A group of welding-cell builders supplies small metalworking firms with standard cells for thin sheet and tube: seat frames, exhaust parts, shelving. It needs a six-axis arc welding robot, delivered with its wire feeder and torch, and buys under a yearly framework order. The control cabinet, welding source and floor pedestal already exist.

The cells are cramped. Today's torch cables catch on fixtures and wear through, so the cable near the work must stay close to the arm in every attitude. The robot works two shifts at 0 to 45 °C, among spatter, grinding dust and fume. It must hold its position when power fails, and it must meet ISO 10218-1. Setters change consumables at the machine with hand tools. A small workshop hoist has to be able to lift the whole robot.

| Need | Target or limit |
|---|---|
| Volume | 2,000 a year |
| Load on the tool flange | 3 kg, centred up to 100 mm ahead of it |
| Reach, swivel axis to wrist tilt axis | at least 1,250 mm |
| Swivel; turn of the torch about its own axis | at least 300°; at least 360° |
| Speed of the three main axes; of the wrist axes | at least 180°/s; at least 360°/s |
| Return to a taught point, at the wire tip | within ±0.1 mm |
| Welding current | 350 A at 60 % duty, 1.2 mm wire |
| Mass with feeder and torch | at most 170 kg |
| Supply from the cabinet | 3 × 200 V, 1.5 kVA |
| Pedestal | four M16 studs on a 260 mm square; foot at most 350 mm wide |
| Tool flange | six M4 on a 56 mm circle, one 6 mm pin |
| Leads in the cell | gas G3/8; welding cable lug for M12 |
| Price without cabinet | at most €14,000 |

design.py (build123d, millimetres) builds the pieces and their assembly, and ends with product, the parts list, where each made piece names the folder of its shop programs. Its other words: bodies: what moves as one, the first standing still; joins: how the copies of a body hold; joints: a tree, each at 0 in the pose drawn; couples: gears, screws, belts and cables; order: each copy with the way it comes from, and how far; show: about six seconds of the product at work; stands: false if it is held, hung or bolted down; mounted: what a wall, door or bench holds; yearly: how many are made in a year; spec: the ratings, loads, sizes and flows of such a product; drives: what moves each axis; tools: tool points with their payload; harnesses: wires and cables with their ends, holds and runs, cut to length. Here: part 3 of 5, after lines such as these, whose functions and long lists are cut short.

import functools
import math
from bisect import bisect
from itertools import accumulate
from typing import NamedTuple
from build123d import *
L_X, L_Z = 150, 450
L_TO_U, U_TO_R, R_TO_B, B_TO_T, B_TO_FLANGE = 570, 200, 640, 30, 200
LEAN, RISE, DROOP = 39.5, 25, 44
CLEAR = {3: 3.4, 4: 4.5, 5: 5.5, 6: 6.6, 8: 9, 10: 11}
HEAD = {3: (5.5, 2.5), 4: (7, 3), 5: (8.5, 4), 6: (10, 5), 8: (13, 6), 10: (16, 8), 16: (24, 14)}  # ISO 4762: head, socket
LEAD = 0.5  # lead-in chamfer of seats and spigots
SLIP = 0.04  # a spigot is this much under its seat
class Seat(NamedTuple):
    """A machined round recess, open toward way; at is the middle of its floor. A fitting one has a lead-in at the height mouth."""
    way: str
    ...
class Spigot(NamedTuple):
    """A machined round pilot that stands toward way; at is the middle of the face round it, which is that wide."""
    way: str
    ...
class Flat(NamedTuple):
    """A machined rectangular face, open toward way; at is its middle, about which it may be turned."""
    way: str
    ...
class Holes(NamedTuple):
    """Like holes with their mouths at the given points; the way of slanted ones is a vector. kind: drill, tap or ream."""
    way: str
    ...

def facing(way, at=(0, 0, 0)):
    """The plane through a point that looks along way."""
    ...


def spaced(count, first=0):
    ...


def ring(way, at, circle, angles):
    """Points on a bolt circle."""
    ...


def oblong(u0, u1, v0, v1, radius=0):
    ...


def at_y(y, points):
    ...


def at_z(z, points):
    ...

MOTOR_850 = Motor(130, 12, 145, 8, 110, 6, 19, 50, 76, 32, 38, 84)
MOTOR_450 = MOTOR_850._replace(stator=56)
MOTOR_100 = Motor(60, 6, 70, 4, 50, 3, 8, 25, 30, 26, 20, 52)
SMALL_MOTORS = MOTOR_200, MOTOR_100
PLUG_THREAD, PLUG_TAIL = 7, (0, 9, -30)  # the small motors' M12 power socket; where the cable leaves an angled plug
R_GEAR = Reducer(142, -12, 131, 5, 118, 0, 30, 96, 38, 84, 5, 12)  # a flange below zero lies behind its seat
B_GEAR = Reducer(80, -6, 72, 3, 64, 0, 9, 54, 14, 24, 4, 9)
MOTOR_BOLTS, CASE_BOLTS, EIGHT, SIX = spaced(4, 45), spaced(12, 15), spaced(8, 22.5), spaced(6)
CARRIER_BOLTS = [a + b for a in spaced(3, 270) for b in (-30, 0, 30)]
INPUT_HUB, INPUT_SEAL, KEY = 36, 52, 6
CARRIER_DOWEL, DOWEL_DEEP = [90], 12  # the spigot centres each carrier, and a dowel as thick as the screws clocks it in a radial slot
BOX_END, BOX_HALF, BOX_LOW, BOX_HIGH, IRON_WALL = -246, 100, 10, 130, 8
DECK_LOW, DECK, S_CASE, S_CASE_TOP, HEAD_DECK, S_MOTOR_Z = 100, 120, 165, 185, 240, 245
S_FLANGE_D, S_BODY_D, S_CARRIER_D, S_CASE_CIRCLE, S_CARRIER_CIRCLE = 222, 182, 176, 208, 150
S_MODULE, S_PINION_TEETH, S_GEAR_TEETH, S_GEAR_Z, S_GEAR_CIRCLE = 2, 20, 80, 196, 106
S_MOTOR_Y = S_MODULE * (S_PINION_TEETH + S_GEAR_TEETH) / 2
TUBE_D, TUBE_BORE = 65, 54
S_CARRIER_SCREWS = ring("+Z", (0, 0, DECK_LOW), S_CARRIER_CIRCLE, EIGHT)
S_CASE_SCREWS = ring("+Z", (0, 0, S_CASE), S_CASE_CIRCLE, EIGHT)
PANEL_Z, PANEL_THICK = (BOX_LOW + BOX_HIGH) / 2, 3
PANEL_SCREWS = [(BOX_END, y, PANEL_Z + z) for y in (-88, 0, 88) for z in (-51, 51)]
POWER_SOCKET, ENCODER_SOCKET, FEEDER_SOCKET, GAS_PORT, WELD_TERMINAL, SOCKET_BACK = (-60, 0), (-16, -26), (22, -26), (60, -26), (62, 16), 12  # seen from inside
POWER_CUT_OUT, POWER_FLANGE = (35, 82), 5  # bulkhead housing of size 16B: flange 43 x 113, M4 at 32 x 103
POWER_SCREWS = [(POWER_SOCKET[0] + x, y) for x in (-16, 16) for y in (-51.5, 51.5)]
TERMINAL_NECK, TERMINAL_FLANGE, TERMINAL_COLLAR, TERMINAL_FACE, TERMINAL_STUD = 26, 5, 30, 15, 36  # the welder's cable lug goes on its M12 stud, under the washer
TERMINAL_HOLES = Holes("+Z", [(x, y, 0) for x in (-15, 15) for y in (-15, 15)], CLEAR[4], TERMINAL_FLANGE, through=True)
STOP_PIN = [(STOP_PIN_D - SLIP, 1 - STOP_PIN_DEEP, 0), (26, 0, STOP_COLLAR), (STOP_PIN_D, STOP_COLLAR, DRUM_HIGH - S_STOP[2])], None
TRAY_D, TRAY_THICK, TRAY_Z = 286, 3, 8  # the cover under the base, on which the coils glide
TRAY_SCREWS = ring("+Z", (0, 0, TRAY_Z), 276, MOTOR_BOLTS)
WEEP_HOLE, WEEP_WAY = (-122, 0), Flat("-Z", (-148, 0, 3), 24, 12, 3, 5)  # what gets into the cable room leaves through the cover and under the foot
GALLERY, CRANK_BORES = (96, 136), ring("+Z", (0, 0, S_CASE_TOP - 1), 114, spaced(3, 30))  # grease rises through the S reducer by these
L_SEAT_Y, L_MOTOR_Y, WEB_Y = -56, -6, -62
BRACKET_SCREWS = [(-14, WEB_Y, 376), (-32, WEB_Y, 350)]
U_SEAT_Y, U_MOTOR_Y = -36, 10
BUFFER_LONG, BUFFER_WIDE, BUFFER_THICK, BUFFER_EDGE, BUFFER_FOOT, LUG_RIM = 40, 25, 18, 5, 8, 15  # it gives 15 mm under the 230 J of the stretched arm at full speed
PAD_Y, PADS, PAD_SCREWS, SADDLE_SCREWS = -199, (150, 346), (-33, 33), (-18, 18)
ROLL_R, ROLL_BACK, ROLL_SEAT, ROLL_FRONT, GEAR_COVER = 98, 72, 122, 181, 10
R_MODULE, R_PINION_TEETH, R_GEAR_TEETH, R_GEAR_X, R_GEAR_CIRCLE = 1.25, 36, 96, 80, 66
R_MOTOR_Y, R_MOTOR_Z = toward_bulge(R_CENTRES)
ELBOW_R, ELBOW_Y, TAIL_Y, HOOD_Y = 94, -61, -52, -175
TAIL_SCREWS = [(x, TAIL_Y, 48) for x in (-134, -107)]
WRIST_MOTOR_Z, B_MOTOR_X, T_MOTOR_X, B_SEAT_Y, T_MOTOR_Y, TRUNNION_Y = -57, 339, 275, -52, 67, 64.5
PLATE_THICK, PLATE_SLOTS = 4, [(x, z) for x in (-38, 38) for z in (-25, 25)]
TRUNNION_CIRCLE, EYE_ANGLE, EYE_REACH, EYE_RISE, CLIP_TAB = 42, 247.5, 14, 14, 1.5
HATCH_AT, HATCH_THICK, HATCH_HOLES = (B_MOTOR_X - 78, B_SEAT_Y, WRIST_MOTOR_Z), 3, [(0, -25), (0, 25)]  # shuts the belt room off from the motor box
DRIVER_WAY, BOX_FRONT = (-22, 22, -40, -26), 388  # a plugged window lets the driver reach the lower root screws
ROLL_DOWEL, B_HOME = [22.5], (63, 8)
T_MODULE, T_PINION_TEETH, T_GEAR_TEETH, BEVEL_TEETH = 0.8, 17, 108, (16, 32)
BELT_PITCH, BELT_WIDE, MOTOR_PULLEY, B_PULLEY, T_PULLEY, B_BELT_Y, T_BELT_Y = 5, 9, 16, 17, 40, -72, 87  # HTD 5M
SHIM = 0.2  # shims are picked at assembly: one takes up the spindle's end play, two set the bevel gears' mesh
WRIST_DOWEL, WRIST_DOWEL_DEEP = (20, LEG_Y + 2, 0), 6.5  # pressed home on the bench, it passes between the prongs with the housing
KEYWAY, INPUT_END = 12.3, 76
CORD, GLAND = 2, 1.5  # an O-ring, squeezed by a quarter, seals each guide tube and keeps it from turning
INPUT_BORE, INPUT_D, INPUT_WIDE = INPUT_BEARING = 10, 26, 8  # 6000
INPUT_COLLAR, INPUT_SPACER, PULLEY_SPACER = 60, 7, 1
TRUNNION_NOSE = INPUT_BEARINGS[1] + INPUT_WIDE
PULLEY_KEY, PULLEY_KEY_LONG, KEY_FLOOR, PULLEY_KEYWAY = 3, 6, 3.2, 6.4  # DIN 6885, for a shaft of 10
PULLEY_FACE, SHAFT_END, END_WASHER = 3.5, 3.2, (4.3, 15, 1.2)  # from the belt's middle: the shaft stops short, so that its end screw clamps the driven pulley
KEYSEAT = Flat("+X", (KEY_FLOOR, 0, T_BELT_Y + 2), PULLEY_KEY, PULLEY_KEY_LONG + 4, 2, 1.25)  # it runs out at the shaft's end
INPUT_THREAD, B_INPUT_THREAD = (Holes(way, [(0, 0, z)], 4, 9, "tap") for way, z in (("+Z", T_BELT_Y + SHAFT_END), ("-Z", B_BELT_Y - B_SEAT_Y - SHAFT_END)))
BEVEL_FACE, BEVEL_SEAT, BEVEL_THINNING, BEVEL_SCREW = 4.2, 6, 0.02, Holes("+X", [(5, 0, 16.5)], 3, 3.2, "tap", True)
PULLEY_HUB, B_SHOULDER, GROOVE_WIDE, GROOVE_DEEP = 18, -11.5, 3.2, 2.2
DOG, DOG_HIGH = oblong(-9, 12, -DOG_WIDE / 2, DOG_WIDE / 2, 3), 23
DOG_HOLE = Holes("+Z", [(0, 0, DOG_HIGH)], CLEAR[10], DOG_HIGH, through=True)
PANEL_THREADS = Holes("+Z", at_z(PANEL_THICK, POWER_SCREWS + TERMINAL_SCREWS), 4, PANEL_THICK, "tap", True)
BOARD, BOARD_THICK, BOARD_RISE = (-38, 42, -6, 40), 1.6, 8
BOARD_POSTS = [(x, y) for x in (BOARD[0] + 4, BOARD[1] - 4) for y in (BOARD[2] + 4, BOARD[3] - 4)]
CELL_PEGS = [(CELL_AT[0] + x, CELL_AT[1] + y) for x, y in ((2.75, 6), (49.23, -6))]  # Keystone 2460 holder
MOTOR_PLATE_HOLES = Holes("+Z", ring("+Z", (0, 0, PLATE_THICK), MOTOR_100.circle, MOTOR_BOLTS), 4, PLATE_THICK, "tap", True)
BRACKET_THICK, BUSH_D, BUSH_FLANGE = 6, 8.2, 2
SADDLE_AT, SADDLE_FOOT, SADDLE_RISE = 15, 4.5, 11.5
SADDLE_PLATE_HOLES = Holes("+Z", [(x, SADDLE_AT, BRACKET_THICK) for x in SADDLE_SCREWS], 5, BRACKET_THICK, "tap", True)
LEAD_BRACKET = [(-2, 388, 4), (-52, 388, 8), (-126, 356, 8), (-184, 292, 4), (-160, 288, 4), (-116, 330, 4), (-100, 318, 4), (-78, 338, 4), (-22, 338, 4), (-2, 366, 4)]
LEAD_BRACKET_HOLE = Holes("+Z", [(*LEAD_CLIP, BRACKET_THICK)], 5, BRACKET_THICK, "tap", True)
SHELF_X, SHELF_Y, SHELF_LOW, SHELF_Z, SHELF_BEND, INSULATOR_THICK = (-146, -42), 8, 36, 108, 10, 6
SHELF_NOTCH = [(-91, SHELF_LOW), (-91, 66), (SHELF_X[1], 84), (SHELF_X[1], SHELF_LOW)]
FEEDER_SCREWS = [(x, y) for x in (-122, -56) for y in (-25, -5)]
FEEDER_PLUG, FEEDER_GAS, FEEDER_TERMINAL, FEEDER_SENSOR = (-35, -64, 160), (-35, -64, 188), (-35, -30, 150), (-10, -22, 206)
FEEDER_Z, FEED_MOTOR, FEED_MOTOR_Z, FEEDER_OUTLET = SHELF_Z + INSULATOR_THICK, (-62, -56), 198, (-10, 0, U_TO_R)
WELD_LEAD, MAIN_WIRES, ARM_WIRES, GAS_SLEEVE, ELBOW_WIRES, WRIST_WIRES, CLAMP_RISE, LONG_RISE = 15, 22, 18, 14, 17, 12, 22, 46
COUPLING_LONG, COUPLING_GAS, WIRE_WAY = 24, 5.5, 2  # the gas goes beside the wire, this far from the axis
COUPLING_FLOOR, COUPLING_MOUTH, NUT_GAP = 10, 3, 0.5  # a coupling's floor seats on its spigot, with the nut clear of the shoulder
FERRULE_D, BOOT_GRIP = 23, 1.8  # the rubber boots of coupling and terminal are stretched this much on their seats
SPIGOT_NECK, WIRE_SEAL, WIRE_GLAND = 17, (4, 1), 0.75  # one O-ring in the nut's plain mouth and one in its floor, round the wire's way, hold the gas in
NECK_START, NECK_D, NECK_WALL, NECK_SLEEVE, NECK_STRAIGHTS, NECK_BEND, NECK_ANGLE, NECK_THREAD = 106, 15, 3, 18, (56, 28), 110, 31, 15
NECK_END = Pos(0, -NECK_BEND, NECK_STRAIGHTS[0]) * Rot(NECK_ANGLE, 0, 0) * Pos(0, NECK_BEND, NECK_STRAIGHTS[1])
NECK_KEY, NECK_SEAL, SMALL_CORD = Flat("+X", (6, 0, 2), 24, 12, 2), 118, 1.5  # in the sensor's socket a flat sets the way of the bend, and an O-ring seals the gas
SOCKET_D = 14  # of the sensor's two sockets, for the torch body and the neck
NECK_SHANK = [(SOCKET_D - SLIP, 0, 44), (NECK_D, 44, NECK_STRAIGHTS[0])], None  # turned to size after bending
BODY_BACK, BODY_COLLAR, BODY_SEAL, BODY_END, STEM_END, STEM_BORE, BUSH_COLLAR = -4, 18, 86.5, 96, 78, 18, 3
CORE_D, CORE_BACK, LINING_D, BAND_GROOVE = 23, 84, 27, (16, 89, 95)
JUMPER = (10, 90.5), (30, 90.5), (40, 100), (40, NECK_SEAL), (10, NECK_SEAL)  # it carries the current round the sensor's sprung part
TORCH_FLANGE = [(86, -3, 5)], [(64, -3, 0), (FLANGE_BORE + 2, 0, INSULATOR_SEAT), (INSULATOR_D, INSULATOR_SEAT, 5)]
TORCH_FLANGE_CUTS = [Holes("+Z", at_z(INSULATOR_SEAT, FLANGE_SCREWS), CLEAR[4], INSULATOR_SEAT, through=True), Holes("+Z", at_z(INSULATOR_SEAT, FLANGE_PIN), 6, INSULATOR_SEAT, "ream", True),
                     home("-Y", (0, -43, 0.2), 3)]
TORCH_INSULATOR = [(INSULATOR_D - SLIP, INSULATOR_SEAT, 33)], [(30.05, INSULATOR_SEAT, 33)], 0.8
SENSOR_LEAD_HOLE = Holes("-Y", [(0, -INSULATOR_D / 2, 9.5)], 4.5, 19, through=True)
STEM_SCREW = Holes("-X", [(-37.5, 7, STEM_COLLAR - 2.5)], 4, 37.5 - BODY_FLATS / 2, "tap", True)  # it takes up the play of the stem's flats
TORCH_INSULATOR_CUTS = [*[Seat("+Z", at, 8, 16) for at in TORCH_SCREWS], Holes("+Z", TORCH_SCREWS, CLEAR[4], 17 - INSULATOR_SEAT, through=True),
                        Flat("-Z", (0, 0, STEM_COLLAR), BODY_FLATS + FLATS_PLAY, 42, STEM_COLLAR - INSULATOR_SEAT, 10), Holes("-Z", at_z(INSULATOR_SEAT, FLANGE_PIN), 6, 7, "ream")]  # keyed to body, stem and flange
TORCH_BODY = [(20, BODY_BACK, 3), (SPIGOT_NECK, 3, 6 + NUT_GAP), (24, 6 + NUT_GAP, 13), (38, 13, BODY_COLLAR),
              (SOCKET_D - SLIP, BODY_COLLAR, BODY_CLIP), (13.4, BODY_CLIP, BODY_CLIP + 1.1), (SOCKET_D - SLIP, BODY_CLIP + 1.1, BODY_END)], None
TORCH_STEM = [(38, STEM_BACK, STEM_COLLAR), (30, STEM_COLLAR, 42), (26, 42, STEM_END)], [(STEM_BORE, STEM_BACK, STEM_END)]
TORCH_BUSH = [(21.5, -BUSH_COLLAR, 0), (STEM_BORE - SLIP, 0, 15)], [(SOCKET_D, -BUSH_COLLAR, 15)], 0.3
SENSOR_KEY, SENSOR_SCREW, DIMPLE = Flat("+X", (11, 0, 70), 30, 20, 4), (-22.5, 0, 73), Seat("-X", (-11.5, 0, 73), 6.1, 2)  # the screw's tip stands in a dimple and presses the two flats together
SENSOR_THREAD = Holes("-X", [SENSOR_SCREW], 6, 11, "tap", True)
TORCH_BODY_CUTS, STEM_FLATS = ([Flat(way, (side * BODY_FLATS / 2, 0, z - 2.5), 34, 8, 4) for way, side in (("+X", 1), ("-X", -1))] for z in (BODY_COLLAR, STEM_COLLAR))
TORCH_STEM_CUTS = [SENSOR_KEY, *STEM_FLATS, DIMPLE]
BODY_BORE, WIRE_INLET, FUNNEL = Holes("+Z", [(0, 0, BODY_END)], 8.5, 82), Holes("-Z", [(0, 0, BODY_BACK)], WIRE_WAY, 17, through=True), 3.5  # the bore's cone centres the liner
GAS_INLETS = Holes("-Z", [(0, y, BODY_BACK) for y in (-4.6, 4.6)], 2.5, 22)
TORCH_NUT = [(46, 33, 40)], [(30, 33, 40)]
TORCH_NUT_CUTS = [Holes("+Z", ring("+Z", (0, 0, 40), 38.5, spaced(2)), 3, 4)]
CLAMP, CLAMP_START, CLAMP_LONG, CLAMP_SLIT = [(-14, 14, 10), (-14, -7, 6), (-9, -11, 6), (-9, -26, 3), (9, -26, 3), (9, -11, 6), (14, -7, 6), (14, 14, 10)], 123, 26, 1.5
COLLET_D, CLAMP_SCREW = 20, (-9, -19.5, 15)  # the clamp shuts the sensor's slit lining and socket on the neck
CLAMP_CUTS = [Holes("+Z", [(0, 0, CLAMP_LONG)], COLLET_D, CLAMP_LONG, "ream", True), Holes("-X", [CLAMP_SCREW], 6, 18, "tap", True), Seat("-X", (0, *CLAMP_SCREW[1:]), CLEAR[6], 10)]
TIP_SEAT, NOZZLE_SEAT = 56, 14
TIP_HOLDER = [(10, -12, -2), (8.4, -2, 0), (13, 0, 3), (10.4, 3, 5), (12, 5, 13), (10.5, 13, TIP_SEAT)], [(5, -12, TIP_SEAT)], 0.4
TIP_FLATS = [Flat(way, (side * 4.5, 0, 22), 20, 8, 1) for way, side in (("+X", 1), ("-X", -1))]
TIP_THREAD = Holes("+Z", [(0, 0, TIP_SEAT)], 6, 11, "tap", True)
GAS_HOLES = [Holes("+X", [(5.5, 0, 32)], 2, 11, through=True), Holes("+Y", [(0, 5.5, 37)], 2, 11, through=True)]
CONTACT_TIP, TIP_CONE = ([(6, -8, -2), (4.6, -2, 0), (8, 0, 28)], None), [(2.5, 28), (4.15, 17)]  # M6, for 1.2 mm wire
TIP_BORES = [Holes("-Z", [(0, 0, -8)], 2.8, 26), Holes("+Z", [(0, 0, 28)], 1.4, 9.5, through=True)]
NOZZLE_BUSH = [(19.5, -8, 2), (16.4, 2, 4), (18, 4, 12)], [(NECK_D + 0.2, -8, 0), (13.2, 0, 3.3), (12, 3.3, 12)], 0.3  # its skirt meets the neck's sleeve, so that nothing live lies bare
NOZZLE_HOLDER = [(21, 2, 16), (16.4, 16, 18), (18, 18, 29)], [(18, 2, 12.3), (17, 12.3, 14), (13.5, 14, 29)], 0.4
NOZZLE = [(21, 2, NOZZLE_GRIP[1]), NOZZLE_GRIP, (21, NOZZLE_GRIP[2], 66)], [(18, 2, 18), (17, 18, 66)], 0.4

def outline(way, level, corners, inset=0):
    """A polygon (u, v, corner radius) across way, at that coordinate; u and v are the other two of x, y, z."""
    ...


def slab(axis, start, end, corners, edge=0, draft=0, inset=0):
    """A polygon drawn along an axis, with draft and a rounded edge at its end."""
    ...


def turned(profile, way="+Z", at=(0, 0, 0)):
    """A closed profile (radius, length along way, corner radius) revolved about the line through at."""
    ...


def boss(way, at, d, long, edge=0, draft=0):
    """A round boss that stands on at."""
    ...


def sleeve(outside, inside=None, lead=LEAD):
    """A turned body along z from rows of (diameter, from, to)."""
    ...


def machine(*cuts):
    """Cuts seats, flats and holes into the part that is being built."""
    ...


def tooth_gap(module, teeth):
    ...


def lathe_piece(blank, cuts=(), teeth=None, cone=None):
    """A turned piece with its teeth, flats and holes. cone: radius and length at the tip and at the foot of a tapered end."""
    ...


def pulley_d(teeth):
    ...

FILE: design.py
def pulley_blank(teeth):
    """The motors' pulleys are flanged next to the hub and the driven ones outside, so that each belt is guided both ways."""
    d, half = pulley_d(teeth), BELT_WIDE / 2 + 0.5
    if teeth == MOTOR_PULLEY:
        return [(PULLEY_HUB, -14, -half - 1.5), (d + 5, -half - 1.5, -half), (d, -half, half)], [(MOTOR_100.shaft, -14, half)], 0.3
    wheel, sink = [(d, -half, half), (d + 5, half, half + 2)], (END_WASHER[1] + 1, PULLEY_FACE, half + 2)
    if teeth == B_PULLEY:
        return [(PULLEY_HUB, B_SHOULDER, -half), *wheel], [(INPUT_BORE, B_SHOULDER, PULLEY_FACE), sink], 0.3
    back = TRUNNION_NOSE + PULLEY_SPACER - T_BELT_Y
    return wheel, [(35, -half, back), (INPUT_BORE, back, PULLEY_FACE), sink], 0.3


def pulley_screw():
    """A motor's pulley is screwed to the flat of its shaft on the bench."""
    _, start, end = pulley_blank(MOTOR_PULLEY)[0][0]
    return Holes("+X", [(PULLEY_HUB / 2, 0, (start + end) / 2)], 3, 5.5, "tap", True)


def pulley(teeth):
    with BuildPart() as part:
        add(sleeve(*pulley_blank(teeth)))
        with BuildSketch():
            with PolarLocations(pulley_d(teeth) / 2, teeth):
                SlotOverall(2 * GROOVE_DEEP, GROOVE_WIDE)
        extrude(amount=BELT_WIDE / 2 + 0.5, both=True, mode=Mode.SUBTRACT)
        if teeth == MOTOR_PULLEY:
            machine(pulley_screw())
        else:
            Box(PULLEY_KEYWAY, PULLEY_KEY, 30, align=(Align.MIN, Align.CENTER, Align.CENTER), mode=Mode.SUBTRACT)
    return part.part


def make_motor_pulley():
    return pulley(MOTOR_PULLEY)


def make_b_pulley():
    return pulley(B_PULLEY)


def make_t_pulley():
    return pulley(T_PULLEY)


def make_stop_pin():
    return lathe_piece(STOP_PIN)


def make_stop_dog():
    with BuildPart() as part:
        extrude(outline("+Z", 0, DOG), DOG_HIGH)
        machine(DOG_HOLE)
    return part.part


def plate(sketch, thick, *cuts):
    with BuildPart() as part:
        extrude(sketch, thick)
        if cuts:
            machine(*cuts)
    return part.part


def pierced(corners, *holes):
    """A flat blank with round holes: (diameter, places) each."""
    with BuildSketch() as sketch:
        add(outline("+Z", 0, corners))
        for d, places in holes:
            with Locations(*places):
                Circle(d / 2, mode=Mode.SUBTRACT)
    return sketch.sketch


def base_cover_blank():
    with BuildSketch() as sketch:
        Circle(TRAY_D / 2)
        with Locations(*at_z(0, TRAY_SCREWS)):
            Circle(CLEAR[4] / 2, mode=Mode.SUBTRACT)
        with Locations(WEEP_HOLE):
            Circle(3, mode=Mode.SUBTRACT)
    return sketch.sketch


def make_base_cover():
    return plate(base_cover_blank(), TRAY_THICK)


def panel_blank():
    with BuildSketch() as sketch:
        add(pierced(oblong(-97, 97, -59, 59, 6), (CLEAR[5], [(y, z - PANEL_Z) for _, y, z in PANEL_SCREWS]), (CLEAR[3], BOARD_POSTS),
                    (20.5, [ENCODER_SOCKET, FEEDER_SOCKET, GAS_PORT]), (TERMINAL_NECK + 0.5, [WELD_TERMINAL])))
        with Locations(POWER_SOCKET):
            RectangleRounded(*POWER_CUT_OUT, 2, mode=Mode.SUBTRACT)
    return sketch.sketch


def make_connector_panel():
    return plate(panel_blank(), PANEL_THICK, PANEL_THREADS)


def motor_plate_blank():
    with BuildSketch() as sketch:
        add(pierced(oblong(-55, 45, -31, 31, 5), (MOTOR_100.pilot + 0.3, [(0, 0)])))
        with Locations(*PLATE_SLOTS):
            SlotCenterToCenter(3, CLEAR[4], mode=Mode.SUBTRACT)
    return sketch.sketch


def make_motor_plate():
    return plate(motor_plate_blank(), PLATE_THICK, MOTOR_PLATE_HOLES)


def hatch_plate_blank():
    return pierced(oblong(-20, 20, -31, 31, 5), (CLEAR[4], HATCH_HOLES))


def make_hatch_plate():
    return plate(hatch_plate_blank(), HATCH_THICK)


def saddle_plate_blank():
    return pierced(oblong(-41, 41, -11, 29, 3), (CLEAR[6], [(x, 0) for x in PAD_SCREWS]))


def make_saddle_plate():
    return plate(saddle_plate_blank(), BRACKET_THICK, SADDLE_PLATE_HOLES)


def lead_bracket_blank():
    return pierced(LEAD_BRACKET, (CLEAR[6], [(x, z) for x, _, z in BRACKET_SCREWS]))


def make_lead_bracket():
    return plate(lead_bracket_blank(), BRACKET_THICK, LEAD_BRACKET_HOLE)


def insulator_blank():
    return pierced(oblong(SHELF_X[0], SHELF_X[1], -48, SHELF_Y, 3), (CLEAR[6], FEEDER_SCREWS))


def make_feeder_insulator():
    return plate(insulator_blank(), INSULATOR_THICK)


def make_feeder_bracket():
    near, under = TAIL_Y - BRACKET_THICK, SHELF_Z - BRACKET_THICK
    section = [(near, SHELF_LOW), (near, SHELF_Z, SHELF_BEND + BRACKET_THICK), (SHELF_Y, SHELF_Z), (SHELF_Y, under), (TAIL_Y, under, SHELF_BEND), (TAIL_Y, SHELF_LOW)]
    with BuildPart() as part:
        add(slab("X", *SHELF_X, section))
        add(slab("Y", near, TAIL_Y, SHELF_NOTCH), mode=Mode.SUBTRACT)
        machine(Holes("-Y", at_y(near, TAIL_SCREWS), CLEAR[6], BRACKET_THICK, through=True), Holes("+Z", at_z(SHELF_Z, FEEDER_SCREWS), BUSH_D + 0.3, BRACKET_THICK, through=True))
    return part.part


def make_encoder_board():
    return plate(pierced(oblong(*BOARD), (3.2, BOARD_POSTS), (2.64, CELL_PEGS)), BOARD_THICK)


def make_torch_flange():
    return lathe_piece(TORCH_FLANGE, TORCH_FLANGE_CUTS)

def make_torch_insulator():
    return lathe_piece(TORCH_INSULATOR, [*TORCH_INSULATOR_CUTS, SENSOR_LEAD_HOLE, STEM_SCREW])


def make_torch_body():
    with BuildPart() as part:
        add(lathe_piece(TORCH_BODY, [*TORCH_BODY_CUTS, BODY_BORE, WIRE_INLET, GAS_INLETS]))
        add(turned([(0, 0), (FUNNEL * math.tan(math.radians(30)), 0), (0, FUNNEL)], at=WIRE_INLET.at[0]), mode=Mode.SUBTRACT)
    return part.part


def make_torch_stem():
    return lathe_piece(TORCH_STEM, TORCH_STEM_CUTS)


@functools.cache
def make_torch_bush():
    return lathe_piece(TORCH_BUSH)


def make_torch_nut():
    return lathe_piece(TORCH_NUT, TORCH_NUT_CUTS)


def make_neck_clamp():
    with BuildPart() as part:
        extrude(outline("+Z", 0, CLAMP), CLAMP_LONG)
        machine(*CLAMP_CUTS)
        Box(CLAMP_SLIT, 30, CLAMP_LONG, align=(Align.CENTER, Align.MAX, Align.MIN), mode=Mode.SUBTRACT)
    return part.part


def swan_neck(d, bore, before=0, beyond=0):
    """A tube that follows the neck's bend, and runs on past its ends."""
    with BuildPart() as part:
        with BuildLine(Plane.YZ) as path:
            start = Line((0, -before), (0, NECK_STRAIGHTS[0]))
            bend = JernArc(start @ 1, start % 1, NECK_BEND, NECK_ANGLE)
            Line(bend @ 1, bend @ 1 + (bend % 1) * (NECK_STRAIGHTS[1] + beyond))
        with BuildSketch(Plane.XY.offset(-before)):
            Circle(d / 2)
            Circle(bore / 2, mode=Mode.SUBTRACT)
        sweep(path=path.wire())
    return part.part


def make_torch_neck():
    (d, start, end), _ = NECK_SHANK[0]
    with BuildPart() as part:
        add(swan_neck(NECK_D, NECK_D - 2 * NECK_WALL))
        chamfer([face.outer_wire().edge() for face in part.faces().filter_by(GeomType.PLANE)], LEAD)
        add(turned([(d / 2 - LEAD, start), (d / 2, start + LEAD), (d / 2, end), (NECK_D, end), (NECK_D, start)]), mode=Mode.SUBTRACT)
        with Locations(NECK_END):
            Cylinder(5, NECK_THREAD, align=(Align.CENTER, Align.CENTER, Align.MAX), mode=Mode.SUBTRACT)
        machine(NECK_KEY)
    return part.part


def make_tip_holder():
    return lathe_piece(TIP_HOLDER, [TIP_THREAD, *GAS_HOLES, *TIP_FLATS])


def make_contact_tip():
    return lathe_piece(CONTACT_TIP, TIP_BORES, cone=TIP_CONE)


def make_nozzle_bush():
    return lathe_piece(NOZZLE_BUSH)


def make_nozzle_holder():
    return lathe_piece(NOZZLE_HOLDER)


def make_nozzle():
    return lathe_piece(NOZZLE)


# Bought pieces, to their catalogue sizes; rolling elements and the teeth inside reducers and on belts are left out
@functools.cache
def screw(d, long):
    """ISO 4762."""
    head, socket = HEAD[d]
    with BuildPart() as part:
        add(turned([(0, -long), (d / 2 - 0.4, -long), (d / 2, 0.4 - long), (d / 2, 0), (head / 2, 0), (head / 2, 0.9 * d), (head / 2 - 0.1 * d, d), (0, d)]))
        with BuildSketch(Plane.XY.offset(d)):
            RegularPolygon(socket / 2, 6, major_radius=False)
        extrude(amount=-0.55 * d, mode=Mode.SUBTRACT)
    return part.part


@functools.cache
def button_screw(long):
    """ISO 7380, M4."""
    with BuildPart() as part:
        with BuildSketch(Plane.XZ):
            with BuildLine():
                Polyline((1.6, 2.2), (0, 2.2), (0, -long), (1.6, -long), (2, 0.4 - long), (2, 0), (3.8, 0), (3.8, 0.4))
                RadiusArc((3.8, 0.4), (1.6, 2.2), -4.4)
            make_face()
        revolve(axis=Axis.Z)
        with BuildSketch(Plane.XY.offset(2.2)):
            RegularPolygon(1.25, 6, major_radius=False)
        extrude(amount=-1.5, mode=Mode.SUBTRACT)
    return part.part


@functools.cache
def set_screw(d, long):
    """ISO 4026."""
    with BuildPart() as part:
        add(sleeve([(d, -long, 0)], lead=0.1 * d))
        with BuildSketch():
            RegularPolygon(d / 4, 6, major_radius=False)
        extrude(amount=-0.39 * min(long, 2 * d), mode=Mode.SUBTRACT)
    return part.part


@functools.cache
def nut(d, flats, high):
    with BuildPart() as part:
        with BuildSketch():
            RegularPolygon(flats / 2, 6, major_radius=False)
        extrude(amount=high)
        add(turned([(d / 2, 0), (0.48 * flats, 0), (0.6 * flats, 0.06 * flats), (0.6 * flats, high - 0.06 * flats), (0.48 * flats, high), (d / 2, high)]), mode=Mode.INTERSECT)
    return part.part


@functools.cache
def washer(bore, d, high):
    return sleeve([(d, 0, high)], [(bore, 0, high)], 0.2)


def inner_ring(bore, d, wide):
    return washer(bore, bore + 0.32 * (d - bore), wide)


def outer_ring(bore, d, wide):
    return washer(bore + 0.32 * (d - bore) + 0.1, d, wide)


def circlip(groove, d):
    """DIN 471."""
    with BuildPart() as part:
        add(washer(groove, d, 1))
        Box(d, 2, 4, align=(Align.MIN, Align.CENTER, Align.CENTER), mode=Mode.SUBTRACT)
    return part.part


def dowel(d, long):
    """ISO 2338."""
    return sleeve([(d, 0, long)], lead=0.1 * d)


def o_ring(bore, cord=CORD):
    with BuildPart() as part:
        Torus((bore + cord) / 2, cord / 2)
    return part.part


def lip_seal(bore, d, wide):
    """DIN 3760 A."""
    r, rim = bore / 2, d / 2
    return turned([(r + 1, 0), (rim, 0), (rim, wide), (rim - 1.5, wide), (rim - 1.5, 2), (r + 2.5, 2), (r + 2.5, wide - 1), (r, wide - 1), (r, wide - 3)])


def tube_grommet(bore, d):
    r = bore / 2
    return turned([(r - 1, -6), (r + 0.2, -6), (r + 0.2, 0), (d / 2, 0), (d / 2, 5, 0.8), (r - 1, 5, 3)])


@functools.cache
def make_stop_buffer():
    half = BUFFER_WIDE / 2
    with BuildPart() as part:
        add(slab("Y", -BUFFER_THICK / 2, BUFFER_THICK / 2, [(-half, 0, BUFFER_EDGE), (half, 0, BUFFER_EDGE), (half, BUFFER_LONG, 2), (-half, BUFFER_LONG, 2)]))
        machine(Seat("+Z", (0, 0, BUFFER_FOOT), 8, BUFFER_LONG), Holes("-Z", [(0, 0, 0)], CLEAR[4], BUFFER_FOOT, through=True))
    return part.part


def make_motor_box_plug():
    with BuildPart() as part:
        add(slab("X", BOX_FRONT, BOX_FRONT - 8, oblong(*DRIVER_WAY, 5), edge=1, inset=-0.2))
        add(slab("X", BOX_FRONT, BOX_FRONT + 3, oblong(*DRIVER_WAY, 5), edge=1.5, inset=-3))
    return part.part


def octagon(half, corner):
    """A square with its corners cut at that distance from the middle."""
    short = corner * math.sqrt(2) - half
    return [tuple(Vector(half, s * short).rotate(Axis.Z, a))[:2] + (half / 12,) for a in spaced(4) for s in (-1, 1)]


def motor_levels(m):
    """Where stator housing, brake and encoder end, behind the flange's face."""
    return tuple(-z for z in accumulate((m.flange + m.stator, m.brake, m.encoder)))


def motor_sockets(m):
    """The mouths of the power and the encoder socket."""
    housing, brake, encoder = motor_levels(m)
    if m in SMALL_MOTORS:
        return (-7, m.frame / 2 + 1 + PLUG_THREAD, -18), (10, m.frame / 2 + 1, -18)
    return (0, m.frame / 2 + 10, (housing + brake) / 2), (0, m.encoder_d / 2 + 12, (brake + encoder) / 2)


def motor_section(m):
    return octagon(m.frame * 0.49, m.circle / 2 - HEAD[m.screw][0] / 2 - 1)


@functools.cache
def motor_housing(m):
    back, half = motor_levels(m)[0], m.frame / 2
    with BuildPart() as part:
        add(slab("Z", 0, -m.flange, oblong(-half, half, -half, half, m.frame / 12)))
        add(slab("Z", -m.flange, back, motor_section(m), edge=1))
        add(sleeve([(m.pilot - SLIP, -1, m.pilot_long)]))
        add(sleeve([(m.shaft + 1.06, back - 1, back + 3), (0.84 * m.frame, back + 3, -m.flange), (m.shaft + 1.06, -m.flange, m.pilot_long + 1)], lead=0.2), mode=Mode.SUBTRACT)
        machine(Holes("+Z", ring("+Z", (0, 0, 0), m.circle, MOTOR_BOLTS), CLEAR[m.screw], m.flange, through=True))
        if m in SMALL_MOTORS:
            add([boss("-Y", at, d, at[1] - half + 3) for at, d in zip(motor_sockets(m), (16, 10))])
            add(turned(oblong(4, 6, 0, PLUG_THREAD + 0.5), "-Y", motor_sockets(m)[0]), mode=Mode.SUBTRACT)
        else:
            with Locations((0, 0, back + m.stator / 2 - 3)), PolarLocations(half, 4), GridLocations(0, 9, 1, 5):  # cooling grooves
                Box(7, 4, m.stator - 14, mode=Mode.SUBTRACT)
    return part.part


@functools.cache
def motor_stator(m):
    low, high, ends = motor_levels(m)[0] + 4, -m.flange - 1, m.frame / 14
    return sleeve([(0.74 * m.frame, low, low + ends), (0.84 * m.frame, low + ends, high - ends), (0.74 * m.frame, high - ends, high)], [(0.48 * m.frame, low, high)])


@functools.cache
def motor_rotor(m):
    housing, brake, encoder = motor_levels(m)
    journal, hub, disc = m.shaft + 1, m.shaft + 6, (housing + brake) / 2
    with BuildPart() as part:
        add(sleeve([(0.6 * m.encoder_d, brake - 8, brake - 6), (journal, brake - 6, disc), (0.6 * m.frame, disc, disc + 4), (journal, disc + 4, housing + 3.05), (hub, housing + 3.05, housing + 8),
                    (0.48 * m.frame - 1, housing + 8, -m.flange - 5), (hub, -m.flange - 5, -m.flange - 0.05), (journal, -m.flange - 0.05, m.pilot_long), (m.shaft - 0.02, m.pilot_long, m.shaft_long)], lead=0.3))
        if m in SMALL_MOTORS:
            machine(Flat("+X", (m.shaft / 2 - 0.5, 0, m.shaft_long - 9), m.shaft, 20, 1))
        else:
            with Locations((0, 0, m.shaft_long - 30)):
                Box(KEYWAY - 0.3, KEY - 0.02, 28, align=(Align.MIN, Align.CENTER, Align.MIN))
            machine(Holes("+Z", [(0, 0, m.shaft_long)], 5, 12, "tap"))
    return part.part


@functools.cache
def motor_brake(m):
    housing, brake, _ = motor_levels(m)
    disc = (housing + brake) / 2
    with BuildPart() as part:
        add(boss("-Z", (0, 0, housing), 0.94 * m.frame, m.brake, m.frame / 20))
        if m not in SMALL_MOTORS:
            add(boss("-Y", motor_sockets(m)[0], 22, 14))
            add([boss("-Z", at, 11, m.brake - 8, 2) for at in ring("+Z", (0, 0, housing), 0.92 * m.frame, EIGHT)])  # lugs of the tie screws
        add(sleeve([(m.shaft + 2, brake - 1, disc - 0.3), (0.6 * m.frame + 2, disc - 0.3, disc + 4.3), (m.shaft + 2, disc + 4.3, housing + 1)], lead=0.2), mode=Mode.SUBTRACT)
    return part.part


@functools.cache
def motor_encoder(m):
    _, brake, _ = motor_levels(m)
    with BuildPart() as part:
        add(boss("-Z", (0, 0, brake), m.encoder_d, m.encoder, m.encoder / 5))
        if m not in SMALL_MOTORS:
            add(boss("-Y", motor_sockets(m)[1], 16, 14))
        add(boss("-Z", (0, 0, brake), m.encoder_d - 6, m.encoder - 6), mode=Mode.SUBTRACT)
    return part.part


def make_angled_plug():
    with BuildPart() as part:
        add(boss("+Y", (0, 0, 0), 18, 17, 2))
        add(boss("+Z", PLUG_TAIL, 12, -PLUG_TAIL[2]))
        add(turned(oblong(4.1, 6, 0, PLUG_THREAD), "-Y"))
    return part.part


def bearing_waist(g):
    """Where the main bearing holds a reducer's output in its case."""
    return 0.45 * g.front, 0.8 * g.front


def output_holes(g, angles):
    return Holes("+Z", ring("+Z", (0, 0, g.output), g.output_circle, angles), g.output_screw, g.thread, "tap", True)


def reducer_case(g, angles, back_wall=(), input_d=0):
    low, high = bearing_waist(g)
    body_d, bore = g.body_d - SLIP, g.output_d + SLIP
    if g.flange > 0:
        outside, inside = [(body_d, -g.back, 0), (g.flange_d, 0, g.flange), (body_d, g.flange, g.front)], [(bore, -g.back, low)]
    else:
        outside, inside = [(*back_wall, g.flange), (g.flange_d, g.flange, 0), (body_d, 0, g.front)], [(input_d + 0.06, back_wall[1], g.flange + 2), (bore, g.flange + 2, low)]
    with BuildPart() as part:
        add(sleeve(outside, inside + [(0.9 * g.output_d, low, high), (bore, high, g.front)], 0.3))
        machine(Holes("+Z", ring("+Z", (0, 0, max(g.flange, 0)), g.circle, angles), CLEAR[g.screw], abs(g.flange), through=True))
    return part.part


def reducer_output(g, angles, pin, bore=None):
    """pin: place, diameter and depth of the dowel's hole."""
    low, high = bearing_waist(g)
    d = g.output_d - SLIP
    with BuildPart() as part:
        add(sleeve([(d, 2 - g.back, low - 0.03), (0.9 * g.output_d - 0.08, low - 0.03, high + 0.03), (d, high + 0.03, g.output)], bore, 0.3))
        machine(output_holes(g, angles), Holes("+Z", at_z(g.output, pin[0]), *pin[1:], "ream"))
    return part.part


def carrier_pin(g):
    return ring("+Z", (0, 0, g.output - DOWEL_DEEP), g.output_circle, CARRIER_DOWEL), g.output_screw, DOWEL_DEEP


def cycloid_carrier(g):
    return reducer_output(g, CARRIER_BOLTS, carrier_pin(g), [(INPUT_HUB + 3, 2 - g.back, 14), (21, 14, g.output)])


@functools.cache
def input_gear():
    """The reducer maker's input gear, bored for the motor; its lengths count from the motor's face."""
    end = MOTOR_850.shaft_long
    with BuildPart() as part:
        add(sleeve([(INPUT_HUB, 8, end + 6), (20, end + 6, INPUT_END)], [(MOTOR_850.shaft, 8, end), (CLEAR[5], end, INPUT_END)]))
        Box(KEYWAY, KEY, end, align=(Align.MIN, Align.CENTER, Align.MIN), mode=Mode.SUBTRACT)
    return part.part


S_CARRIER_HOLES = Holes("-Z", at_z(DECK, S_CARRIER_SCREWS), 10, 18, "tap", True)
S_SLEEVE_HOLES = Holes("+Z", ring("+Z", (0, 0, S_GEAR_Z), S_GEAR_CIRCLE, SIX), 6, 10, "tap", True)
R_INPUT_HOLES = Holes("-Z", ring("+Z", (0, 0, R_GEAR_X + 8 - ROLL_SEAT), R_GEAR_CIRCLE, SIX), 4, 10, "tap", True)
R_PIN, B_PIN = (ring("+Z", (0, 0, R_GEAR.output - 7), R_GEAR.output_circle, ROLL_DOWEL), 5, 7), ([(WRIST_DOWEL[0], 0, B_GEAR.output - 5)], 4, 5)


def make_s_reducer_case():
    d = S_BODY_D - SLIP
    return lathe_piece(([(d, DECK + 9, S_CASE - 20), (S_FLANGE_D, S_CASE - 20, S_CASE), (d, S_CASE, S_CASE_TOP)], [(166.06, DECK + 9, 148), (150.06, 148, 170), (166.06, 170, S_CASE_TOP)]),
                       [Holes("+Z", S_CASE_SCREWS, CLEAR[8], 20, through=True)])


def make_s_reducer_carrier():
    return lathe_piece(([(S_CARRIER_D - SLIP, DECK, DECK + 8), (166, DECK + 8, 147.97), (150, 147.97, 170.03), (166, 170.03, S_CASE_TOP - 1)],
                        [(TUBE_D + 0.1, DECK, 133), (76.06, 133, 150), (84, 150, 160), (76.06, 160, S_CASE_TOP - 1)]),
                       [S_CARRIER_HOLES, Spigot("-Z", (0, 0, DECK + 3), GALLERY[0], 3, GALLERY[1]), Holes("+Z", CRANK_BORES, 12, S_CASE_TOP - DECK, through=True)])


def make_s_reducer_sleeve():
    top = S_GEAR_Z + 2.5
    return lathe_piece(([(76, 134, 150.05), (83, 150.05, 159.95), (76, 159.95, S_GEAR_Z - 10), (120, S_GEAR_Z - 10, S_GEAR_Z), (90 - SLIP, S_GEAR_Z, top)], [(68, 134, top)]), [S_SLEEVE_HOLES])


def make_r_wave_generator():
    seat = R_INPUT_HOLES.at[0][2]
    return lathe_piece(([(56 - SLIP, seat - 6, seat), (78, seat, seat + 10), (58, seat + 10, R_GEAR.flange + 2.05), (80, R_GEAR.flange + 2.05, 1.95), (58, 1.95, 20)], [(52, seat - 6, 20)]), [R_INPUT_HOLES])


def make_b_wave_generator():
    middle = B_BELT_Y - B_SEAT_Y
    rows = [(INPUT_BORE - 0.02, middle - SHAFT_END, middle - B_SHOULDER), (14, middle - B_SHOULDER, B_GEAR.flange + 2.05), (42, B_GEAR.flange + 2.05, 1.95)]
    return lathe_piece((rows, None, 0.3), [KEYSEAT._replace(at=(KEY_FLOOR, 0, middle - 2)), B_INPUT_THREAD])


@functools.cache
def make_pulley_key():
    """DIN 6885 A."""
    with BuildPart() as part:
        with BuildSketch(facing("+X", (KEY_FLOOR, 0, 0))):
            SlotOverall(PULLEY_KEY_LONG, PULLEY_KEY - 0.01, rotation=90)
        extrude(amount=PULLEY_KEY)
    return part.part


def bevel_gear(teeth, mate, hub, end, bore):
    """A straight bevel gear with its apex at the origin and its hub toward +z."""
    cone, reach = math.degrees(math.atan2(teeth, mate)), T_MODULE * math.hypot(teeth, mate) / 2
    along, across = Vector(0, 0, 1).rotate(Axis.Y, cone), Vector(1, 0, 0).rotate(Axis.Y, cone)
    spur_teeth, inner = teeth / math.cos(math.radians(cone)), 1 - BEVEL_FACE / reach
    tip, foot = along * reach + across * T_MODULE, along * reach - across * 1.5 * T_MODULE
    with BuildPart() as part:
        add(turned([(0, foot.Z * inner), (foot.X * inner, foot.Z * inner), (tip.X * inner, tip.Z * inner), (tip.X, tip.Z), (foot.X, foot.Z), (hub / 2, foot.Z + 1), (hub / 2, end), (0, end)]))
        gap = Plane(along * reach - across * T_MODULE * spur_teeth / 2, across, along) * tooth_gap(T_MODULE, spur_teeth)
        gap = Solid.make_loft([gap.scale(f, about=(0, 0, 0)) for f in (0.9 * inner, 1.1)], ruled=True)
        with PolarLocations(0, teeth, 180 / teeth * (teeth < mate)):
            add(gap, mode=Mode.SUBTRACT)
        with BuildSketch():
            Circle(bore / 2)
            with Locations((bore / 2 - 0.48, 0)):
                Rectangle(2, bore, align=(Align.MIN, Align.CENTER), mode=Mode.SUBTRACT)
        extrude(amount=end, mode=Mode.SUBTRACT)
    return part.part


def make_bevel_pinion():
    with BuildPart() as part:
        add(bevel_gear(*BEVEL_TEETH, 10, 19 - SHIM, 5))
        machine(BEVEL_SCREW)
    return part.part


def make_bevel_wheel():
    with BuildPart() as part:
        add(bevel_gear(*BEVEL_TEETH[::-1], 13.5, 17 - SHIM, 8))
        machine(Seat("-Z", (0, 0, BEVEL_SEAT), 12, 3))
    return part.part


def belt_centres(motor_x):
    return math.hypot(R_TO_B - motor_x, WRIST_MOTOR_Z)


def belt(motor_x, teeth):
    """A toothed belt, drawn from the roots of its teeth to its back; x runs from the motor to the driven pulley."""
    far, small, large = Vector(belt_centres(motor_x), 0), pulley_d(MOTOR_PULLEY) / 2, pulley_d(teeth) / 2
    lean = 90 + math.degrees(math.asin((large - small) / far.X))
    up, down = Vector(1, 0).rotate(Axis.Z, lean), Vector(1, 0).rotate(Axis.Z, -lean)
    with BuildPart() as part:
        with BuildSketch():
            for thick, mode in ((1.6, Mode.ADD), (0, Mode.SUBTRACT)):
                a, b = small + thick, large + thick
                with BuildLine():
                    ThreePointArc(up * a, (-a, 0), down * a)
                    Line(down * a, far + down * b)
                    ThreePointArc(far + down * b, far + (b, 0), far + up * b)
                    Line(far + up * b, up * a)
                make_face(mode=mode)
        extrude(amount=BELT_WIDE / 2, both=True)
    return part.part


@functools.cache
def hose_clamp(*rings, rise=CLAMP_RISE):
    """A lined clamp on an M8 stud; rings: (bore, place across). The hoses run along x."""
    with BuildPart() as part:
        add(sleeve([(8, -9, 0), (14, 0, 2)], lead=0.3))
        across = [y for _, y in rings]
        add(slab("Z", 1, rise, oblong(-5, 5, min(across) - 5, max(across) + 5)))
        add([boss("+X", (-6, y, rise), bore + 4, 12) for bore, y in rings])
        add([boss("+X", (-6, y, rise), bore, 12) for bore, y in rings], mode=Mode.SUBTRACT)
    return part.part


def angle_clip(bore, reach, rise):
    """A lined clip under the head of an M5 screw at the origin; the cable runs beside the screw, along z."""
    with BuildPart() as part:
        add(slab("Z", 0, CLIP_TAB, oblong(bore / 2 + 0.5 - reach, 5, -5, 5, 1)))
        add(slab("Z", 0, rise, oblong(bore / 2 + 0.5 - reach, bore / 2 + 2 - reach, -3.5, 3.5)))
        add(boss("+Z", (-reach, 0, rise - 5), bore + 3, 10))
        add([boss("+Z", (-reach, 0, rise - 5), bore, 10), boss("+Z", (0, 0, 0), CLEAR[5], CLIP_TAB)], mode=Mode.SUBTRACT)
    return part.part


@functools.cache
def make_saddle():
    with BuildPart() as part:
        add(slab("Z", 0, SADDLE_FOOT, oblong(-24, 24, -9, 9, 3)))
        add(boss("+Y", (0, -14, SADDLE_RISE), WELD_LEAD + 6, 28, 1.5))
        add(boss("+Y", (0, -14, SADDLE_RISE), WELD_LEAD, 28), mode=Mode.SUBTRACT)
        machine(Holes("+Z", [(x, 0, SADDLE_FOOT) for x in SADDLE_SCREWS], CLEAR[5], SADDLE_FOOT, through=True))
    return part.part


def make_power_socket():
    with BuildPart() as part:
        add(slab("Z", 0, -POWER_FLANGE, oblong(-21.5, 21.5, -56.5, 56.5, 4)))
        add(slab("Z", -POWER_FLANGE, -27, oblong(-21, 21, -46.5, 46.5, 4), edge=1))
        add([boss("+X", (-25, y, -16), 6, 50, 1) for y in (-30, 30)])  # pegs for the hood's levers
        add(slab("Z", -8, -28, oblong(-17.5, 17.5, -42, 42, 2)), mode=Mode.SUBTRACT)
        add(slab("Z", 0, SOCKET_BACK, oblong(-17, 17, -39, 39, 2)))
        machine(Holes("+Z", [(x - POWER_SOCKET[0], y - POWER_SOCKET[1], 0) for x, y in POWER_SCREWS], CLEAR[4], POWER_FLANGE, through=True))
    return part.part


def bulkhead(d, long, bore):
    """A round socket or port on an M20 x 1.5 neck."""
    return sleeve([(d, -long, -3), (26, -3, 0), (20, 0, SOCKET_BACK)], bore)


def make_welding_terminal():
    with BuildPart() as part:
        add(sleeve([(12, -TERMINAL_STUD, -TERMINAL_FACE), (24, -TERMINAL_FACE, 3 - TERMINAL_FACE), (16, 3 - TERMINAL_FACE, SOCKET_BACK)]))
        with BuildSketch():  # the hexagon keeps it from turning in its insulator
            RegularPolygon(8.5, 6, major_radius=False)
        extrude(amount=3 - TERMINAL_FACE)
    return part.part


def make_terminal_insulator():
    with BuildPart() as part:
        add(slab("Z", 0, -TERMINAL_FLANGE, oblong(-20, 20, -20, 20, 5)))
        add(sleeve([(TERMINAL_COLLAR, 3 - TERMINAL_FACE, 0), (TERMINAL_NECK, 0, SOCKET_BACK)]))
        add(make_welding_terminal(), mode=Mode.SUBTRACT)
        machine(TERMINAL_HOLES)
    return part.part


def make_terminal_boot():
    """It covers stud, nut and lug; its spout is cut back to suit the welder's cable."""
    rim, spout = (0, 0, -TERMINAL_FLANGE), (0, 0, -TERMINAL_FACE - 8)
    with BuildPart() as part:
        add([boss("-Z", rim, TERMINAL_COLLAR + 3.5, TERMINAL_STUD, 5), boss("+X", spout, 26, 42, draft=8)])
        add([boss("-Z", rim, TERMINAL_COLLAR - BOOT_GRIP, TERMINAL_STUD - 2, 3), boss("+X", spout, 22, 42, draft=8)], mode=Mode.SUBTRACT)
    return part.part


FEED_COLLAR_Z = FEED_MOTOR_Z + 18
FEED_MOTOR_SCREWS = [(FEED_MOTOR[0] + x, FEED_MOTOR[1] - 12, FEED_MOTOR_Z - 9) for x in (-15, 15)]
FEED_ROLL_SCREWS = [(x, 12, U_TO_R + z) for x in (-96, -58) for z in (-15.5, 15.5)]
ROLL_COVER, ROLL_COVER_SCREWS = oblong(-116, -38, U_TO_R - 36, U_TO_R + 34, 6), [(x, -5, U_TO_R - 46) for x in (-100, -54)]
FEEDER_HOLES = Holes("-Z", at_z(FEEDER_Z, FEEDER_SCREWS), 6, 13, "tap", True), Holes("+Y", at_y(-8, FEED_ROLL_SCREWS + ROLL_COVER_SCREWS), 4, 7, "tap", True)
OUTLET_THREAD, OUTLET_FACE = (FEEDER_OUTLET[0] + NUT_GAP + long for long in (COUPLING_MOUTH, COUPLING_FLOOR))
FEEDER_WIRE_WAY = Holes("+X", [(OUTLET_FACE, 0, U_TO_R)], WIRE_WAY, 140, through=True)
FEED_MOTOR_HOLES = Holes("-Z", at_z(FEED_COLLAR_Z, FEED_MOTOR_SCREWS), 5, 10, "tap")


@functools.cache
def make_feeder_bush():
    """The feeder holds parts at welding voltage: this keeps its screws off the bracket."""
    return sleeve([(BUSH_D, 0.3 - BRACKET_THICK, 0), (16, 0, BUSH_FLANGE)], [(6.2, 0.3 - BRACKET_THICK, BUSH_FLANGE)], 0.2)


@functools.cache
def feeder_insert():
    """The brass that is moulded into the feeder's body, from the welding lead's terminal to the outlet."""
    with BuildPart() as part:
        add(boss("-X", FEEDER_TERMINAL, 11, 10))
        add(slab("Z", FEEDER_TERMINAL[2] - 8, U_TO_R - 8, oblong(-49, -39, -37, -21)))
        add(slab("Z", U_TO_R - 22, U_TO_R - 8, oblong(-49, -14, -27, -17)))
        add(slab("X", -32, -14, oblong(-27, 11, U_TO_R - 22, U_TO_R + 11)))
        add(sleeve([(SPIGOT_NECK, -16, OUTLET_THREAD), (20, OUTLET_THREAD, OUTLET_FACE)]).moved(facing("+X", (0, 0, U_TO_R)).location))
    return part.part


def make_feeder_block():
    with BuildPart() as part:
        add(feeder_insert())
        machine(FEEDER_WIRE_WAY, Holes("+X", [(OUTLET_FACE, -COUPLING_GAS, U_TO_R)], 3, 25))  # the gas comes from its valve
    return part.part


@functools.cache
def feeder_frame():
    x, y = FEED_MOTOR
    with BuildPart() as part:
        add(slab("Z", FEEDER_Z, FEEDER_Z + 14, oblong(-134, -44, -46, 4, 6), edge=2))
        add(slab("Z", FEEDER_Z + 4, FEED_MOTOR_Z, oblong(x - 27, x + 27, y - 27, y + 42, 10), edge=2))
        add(slab("Y", -16, -8, oblong(-134, -14, FEEDER_Z + 8, 238, 12), edge=2))
        add(slab("X", -36, FEEDER_OUTLET[0], oblong(-30, 14, U_TO_R - 26, U_TO_R + 15, 6), edge=2))
        add(slab("X", -132, -118, oblong(-10, 8, U_TO_R - 9, U_TO_R + 9, 3)))
        add(slab("Y", -9, 8, oblong(-112, -42, 232, 242, 3)))
        add(boss("+Z", (-104, 0, 241), 18, 34, 3))
        add(slab("X", -48, -34, oblong(-29, -12, U_TO_R - 25, U_TO_R - 5)))
    return part.part


def make_feeder_body():
    with BuildPart() as part:
        add(feeder_frame())
        add(feeder_insert(), mode=Mode.SUBTRACT)
        machine(*FEEDER_HOLES, FEEDER_WIRE_WAY)
        machine(*[Seat("-Z", at, 10, 80) for at in FEED_MOTOR_SCREWS], Holes("-Z", FEED_MOTOR_SCREWS, CLEAR[5], 9, through=True))
    return part.part


def make_feeder_gear_case():
    with BuildPart() as part:
        add(turned([(0, 16), (37, 16), (36, 50, 5), (10, 51), (9, 55, 2), (0, 55)], "-Y", (-116, 0, 178)))
        add([boss("-Y", at, 8, 14, 1.5) for at in ring("-Y", (-116, -32, 178), 76, (120, 220))])  # lugs of its lid's screws
        add([feeder_frame(), boss("+Z", (*FEED_MOTOR, FEED_COLLAR_Z), 66, 36)], mode=Mode.SUBTRACT)
        add(boss("+Z", (*FEED_MOTOR, FEED_MOTOR_Z), 62, FEED_COLLAR_Z - FEED_MOTOR_Z))
        machine(Holes("-Z", FEED_MOTOR_SCREWS, CLEAR[5], 30, through=True))
    return part.part


def make_feed_rolls():
    with BuildPart() as part:
        add(slab("Y", -8, -6.5, oblong(-108, -46, U_TO_R - 26, U_TO_R + 26, 8)))
        add([sleeve([(12, -20, -18), (30, -18, -6), (12, -6, 0)]).moved(facing("+Y", at).location) for at in FEED_ROLL_SCREWS])
        machine(Holes("+Y", FEED_ROLL_SCREWS, CLEAR[4], 20, through=True))
    return part.part


def make_roll_cover():
    """It keeps fingers from the rolls, which are live; the wire passes through a slot in each side."""
    with BuildPart() as part:
        add(slab("Y", -8, 21, ROLL_COVER, edge=4, draft=1))
        add(slab("Y", -8, -5, oblong(-110, -44, U_TO_R - 55, U_TO_R - 30, 6)))
        add([slab("Y", -8, 19, ROLL_COVER, edge=2, draft=1, inset=2), slab("Y", -8, 1.5, oblong(-120, -34, U_TO_R - 1.5, U_TO_R + 1.5))], mode=Mode.SUBTRACT)
        add(slab("Y", -8, 8.5, oblong(-112.5, -41.5, U_TO_R + 30, U_TO_R + 40)), mode=Mode.SUBTRACT)  # round the pressure arm
        machine(Holes("+Y", ROLL_COVER_SCREWS, CLEAR[4], 3, through=True))
    return part.part


def make_coupling_boot():
    return sleeve([(32, 0.5, 16), (27, 16, COUPLING_LONG)], [(28.6, 0.5, 14), (FERRULE_D - BOOT_GRIP, 14, COUPLING_LONG)])


def make_feeder_motor():
    with BuildPart() as part:
        add(turned([(0, 0), (32.5, 0, 0.5), (32.5, 35), (31.5, 35), (31.5, 36), (33, 36), (33, 88), (34.5, 90), (34, 136, 6), (0, 136)], at=(*FEED_MOTOR, FEED_COLLAR_Z)))
        machine(FEED_MOTOR_HOLES)
    return part.part


@functools.cache
def coupling():
    """The union nut and crimped ferrule at an end of the torch cable, with a way for the wire and one for the gas."""
    with BuildPart() as part:
        add([nut(20, 24, 14), sleeve([(FERRULE_D, COUPLING_FLOOR, COUPLING_LONG)], [(WIRE_WAY, COUPLING_FLOOR, COUPLING_LONG)], 0.2)])
        add([turned(oblong(3.7, COUPLING_GAS + 2, 9, 13)), turned(oblong(1.8, 3.1, 9, COUPLING_FLOOR + WIRE_GLAND))], mode=Mode.SUBTRACT)  # grooves for the gas and the O-ring
        machine(Holes("+Z", [(COUPLING_GAS, 0, COUPLING_LONG)], 3.5, 12, through=True))
    return part.part

def make_liner():
    """The wound steel guide for the welding wire. It is pushed in from the front, and the contact tip holds it against the floor of the torch body's bore."""
    floor = BODY_BORE.at[0][2] - BODY_BORE.deep - 0.3 * (BODY_BORE.d - 4)
    return swan_neck(4, WIRE_WAY, NECK_START - floor, TIP_SEAT + CONTACT_TIP[0][0][1])


def make_neck_sleeve():
    return swan_neck(NECK_SLEEVE, NECK_D - 0.5, NECK_START - CLAMP_START - CLAMP_LONG, NOZZLE_BUSH[0][0][1])


def jumper(d):
    with BuildPart() as part:
        with BuildLine(Plane.YZ) as path:
            FilletPolyline(*JUMPER, radius=8)
        with BuildSketch(Plane(path.wire() @ 0, z_dir=path.wire() % 0)):
            Circle(d / 2)
        sweep(path=path.wire())
    return part.part


def collet_slit():
    return slab("Z", CLAMP_START + 1, CLAMP_START + CLAMP_LONG, oblong(-CLAMP_SLIT / 2, CLAMP_SLIT / 2, -COLLET_D, COLLET_D))


@functools.cache
def core_form():
    with BuildPart() as part:
        add(boss("+Z", (0, 0, CORE_BACK), CORE_D, 15))
        add([boss("+Z", (0, 0, NECK_START - 2), d, long) for d, long in ((CORE_D, 17.5), (17.5, 43.5))])
        add(jumper(6.5))
    return part.part


@functools.cache
def lining_form():
    with BuildPart() as part:
        add([boss("+Z", (0, 0, STEM_END), LINING_D, CLAMP_START - STEM_END), boss("+Z", (0, 0, CLAMP_START), COLLET_D, CLAMP_LONG)])
        add(jumper(9))
    return part.part


def make_sensor_core():
    grooves = [*[(SOCKET_D + 2.3, z - 1.1, z + 1.1) for z in (BODY_SEAL, NECK_SEAL)], BAND_GROOVE]
    with BuildPart() as part:
        add(core_form())
        for d, start, end in ((SOCKET_D, CORE_BACK, BODY_END + 1), (BODY_BORE.d, BODY_END, NECK_START), (SOCKET_D, NECK_START, CLAMP_START + CLAMP_LONG), *grooves):
            add(boss("+Z", (0, 0, start), d, end - start), mode=Mode.SUBTRACT)
        add(slab("Z", NECK_START, NECK_START + 7.5, oblong(NECK_KEY.at[0] + 0.01, 9, -6, 6)))
        add(collet_slit(), mode=Mode.SUBTRACT)
    return part.part


def make_sensor_lining():
    end = CLAMP_START + CLAMP_LONG
    with BuildPart() as part:
        add(lining_form())
        add(core_form(), mode=Mode.SUBTRACT)
        for d, start, long in ((CORE_D - 0.5, STEM_END, CORE_BACK - STEM_END), (BODY_BORE.d, BODY_END, NECK_START - BODY_END), (SOCKET_D, end - 2, 2)):
            add(boss("+Z", (0, 0, start), d, long), mode=Mode.SUBTRACT)
        add(collet_slit(), mode=Mode.SUBTRACT)
    return part.part


def make_contact_band():
    """The sprung band that carries the current from the torch body into the sensor's core; its louvres are drawn as one strip"""
    d, start, end = BAND_GROOVE
    floor, crown, middle = d / 2, SOCKET_D / 2 - 0.2, (start + end) / 2
    with BuildPart() as part:
        add(turned([(floor, start), (crown + 0.2, middle), (floor, end), (floor - 0.2, end), (crown, middle), (floor - 0.2, start)]))
        add(slab("Z", start, end, oblong(0, d, -0.5, 0.5)), mode=Mode.SUBTRACT)
    return part.part


def make_shock_sensor():
    with BuildPart() as part:
        add(sleeve([(68, 60, 63), (44, 63, 68), (49, 68, 96), (30, 96, CLAMP_START)], [(26 + SLIP, 60, CLAMP_START)], 0.3))
        add(slab("Z", 61, STEM_END, oblong(SENSOR_KEY.at[0], 15, -10, 10)))
        add(slab("Y", 20, 29, oblong(-8, 8, 64, 85, 2), edge=1))  # switch cover
        add([*[boss("+Y", (0, 29, z), 5.5, 2, 1) for z in (68, 81)], boss("+Y", (0, 22, 72), 6, 5, 1).rotate(Axis.Z, 45)])  # heads of its screws
        add(lining_form(), mode=Mode.SUBTRACT)
        machine(Seat("-X", SENSOR_SCREW, 11, 3), SENSOR_THREAD, Holes("+Z", ring("+Z", (0, 0, 63), 59, MOTOR_BOLTS), CLEAR[4], 3, through=True))
    return part.part


def make_sensor_boot():
    return sleeve([(44, 96, 101), (36, 101, 103), (42, 103, 108), (35, 108, 110), (38, 110, 113)], [(30, 96, 113)], 1)


ARM = Pos(L_X, 0, L_Z) * Rot(0, -LEAN, 0)
ELBOW = ARM * Pos(0, 0, L_TO_U) * Rot(0, LEAN - RISE, 0)
FORK = ELBOW * Pos(0, 0, U_TO_R)
WRIST = FORK * Pos(R_TO_B, 0, 0) * Rot(0, RISE + DROOP, 0)
FLOOR = Location()


def on(frame, way, at=(0, 0, 0), turn=0):
    """A place on a link, with z along way."""
    return frame * facing(way, at).location * Rot(0, 0, turn)


def screws(frame, way, points, d, long):
    return [on(frame, way, at) * screw(d, long) for at in points]


def motor_screws(place, m, long):
    return screws(place, "-Z", ring("+Z", (0, 0, -m.flange), m.circle, MOTOR_BOLTS), m.screw, long)


def case_screws(place, g, angles, long):
    return screws(place, "+Z" if g.flange > 0 else "-Z", ring("+Z", (0, 0, g.flange), g.circle, angles), g.screw, long)


def belt_place(motor_x, y):
    return on(FORK, "-Y", (motor_x, y, WRIST_MOTOR_Z), math.degrees(math.atan2(-WRIST_MOTOR_Z, R_TO_B - motor_x)))


PANEL = on(FLOOR, "+X", (BOX_END - PANEL_THICK, 0, PANEL_Z))
S_MOTOR = on(FLOOR, "-Z", (0, S_MOTOR_Y, S_MOTOR_Z), 90)
S_PINION_AT = Pos(0, S_MOTOR_Y, S_MOTOR_Z - MOTOR_450.shaft_long) * Rot(0, 0, 180 / S_PINION_TEETH - 90)
L_MOTOR, L_UNIT = on(FLOOR, "-Y", (L_X, L_MOTOR_Y, L_Z), 90), on(FLOOR, "-Y", (L_X, L_SEAT_Y, L_Z))
U_MOTOR, U_UNIT = on(ELBOW, "-Y", (0, U_MOTOR_Y, 0), 90), on(ELBOW, "-Y", (0, U_SEAT_Y, 0))
ROLL = on(FORK, "+X")
R_MOTOR, R_UNIT = on(ELBOW, "+X", (ROLL_BACK - GEAR_COVER, R_MOTOR_Y, R_MOTOR_Z), 90), ROLL * Pos(0, 0, ROLL_SEAT)
R_MESH = math.degrees(math.atan2(R_MOTOR_Z - U_TO_R, R_MOTOR_Y))
R_PINION_AT = on(ELBOW, "+X", (R_GEAR_X, R_MOTOR_Y, R_MOTOR_Z), R_MESH + 180 / R_PINION_TEETH)
R_WHEEL_AT = ROLL * Pos(0, 0, R_GEAR_X) * Rot(0, 0, R_MESH)
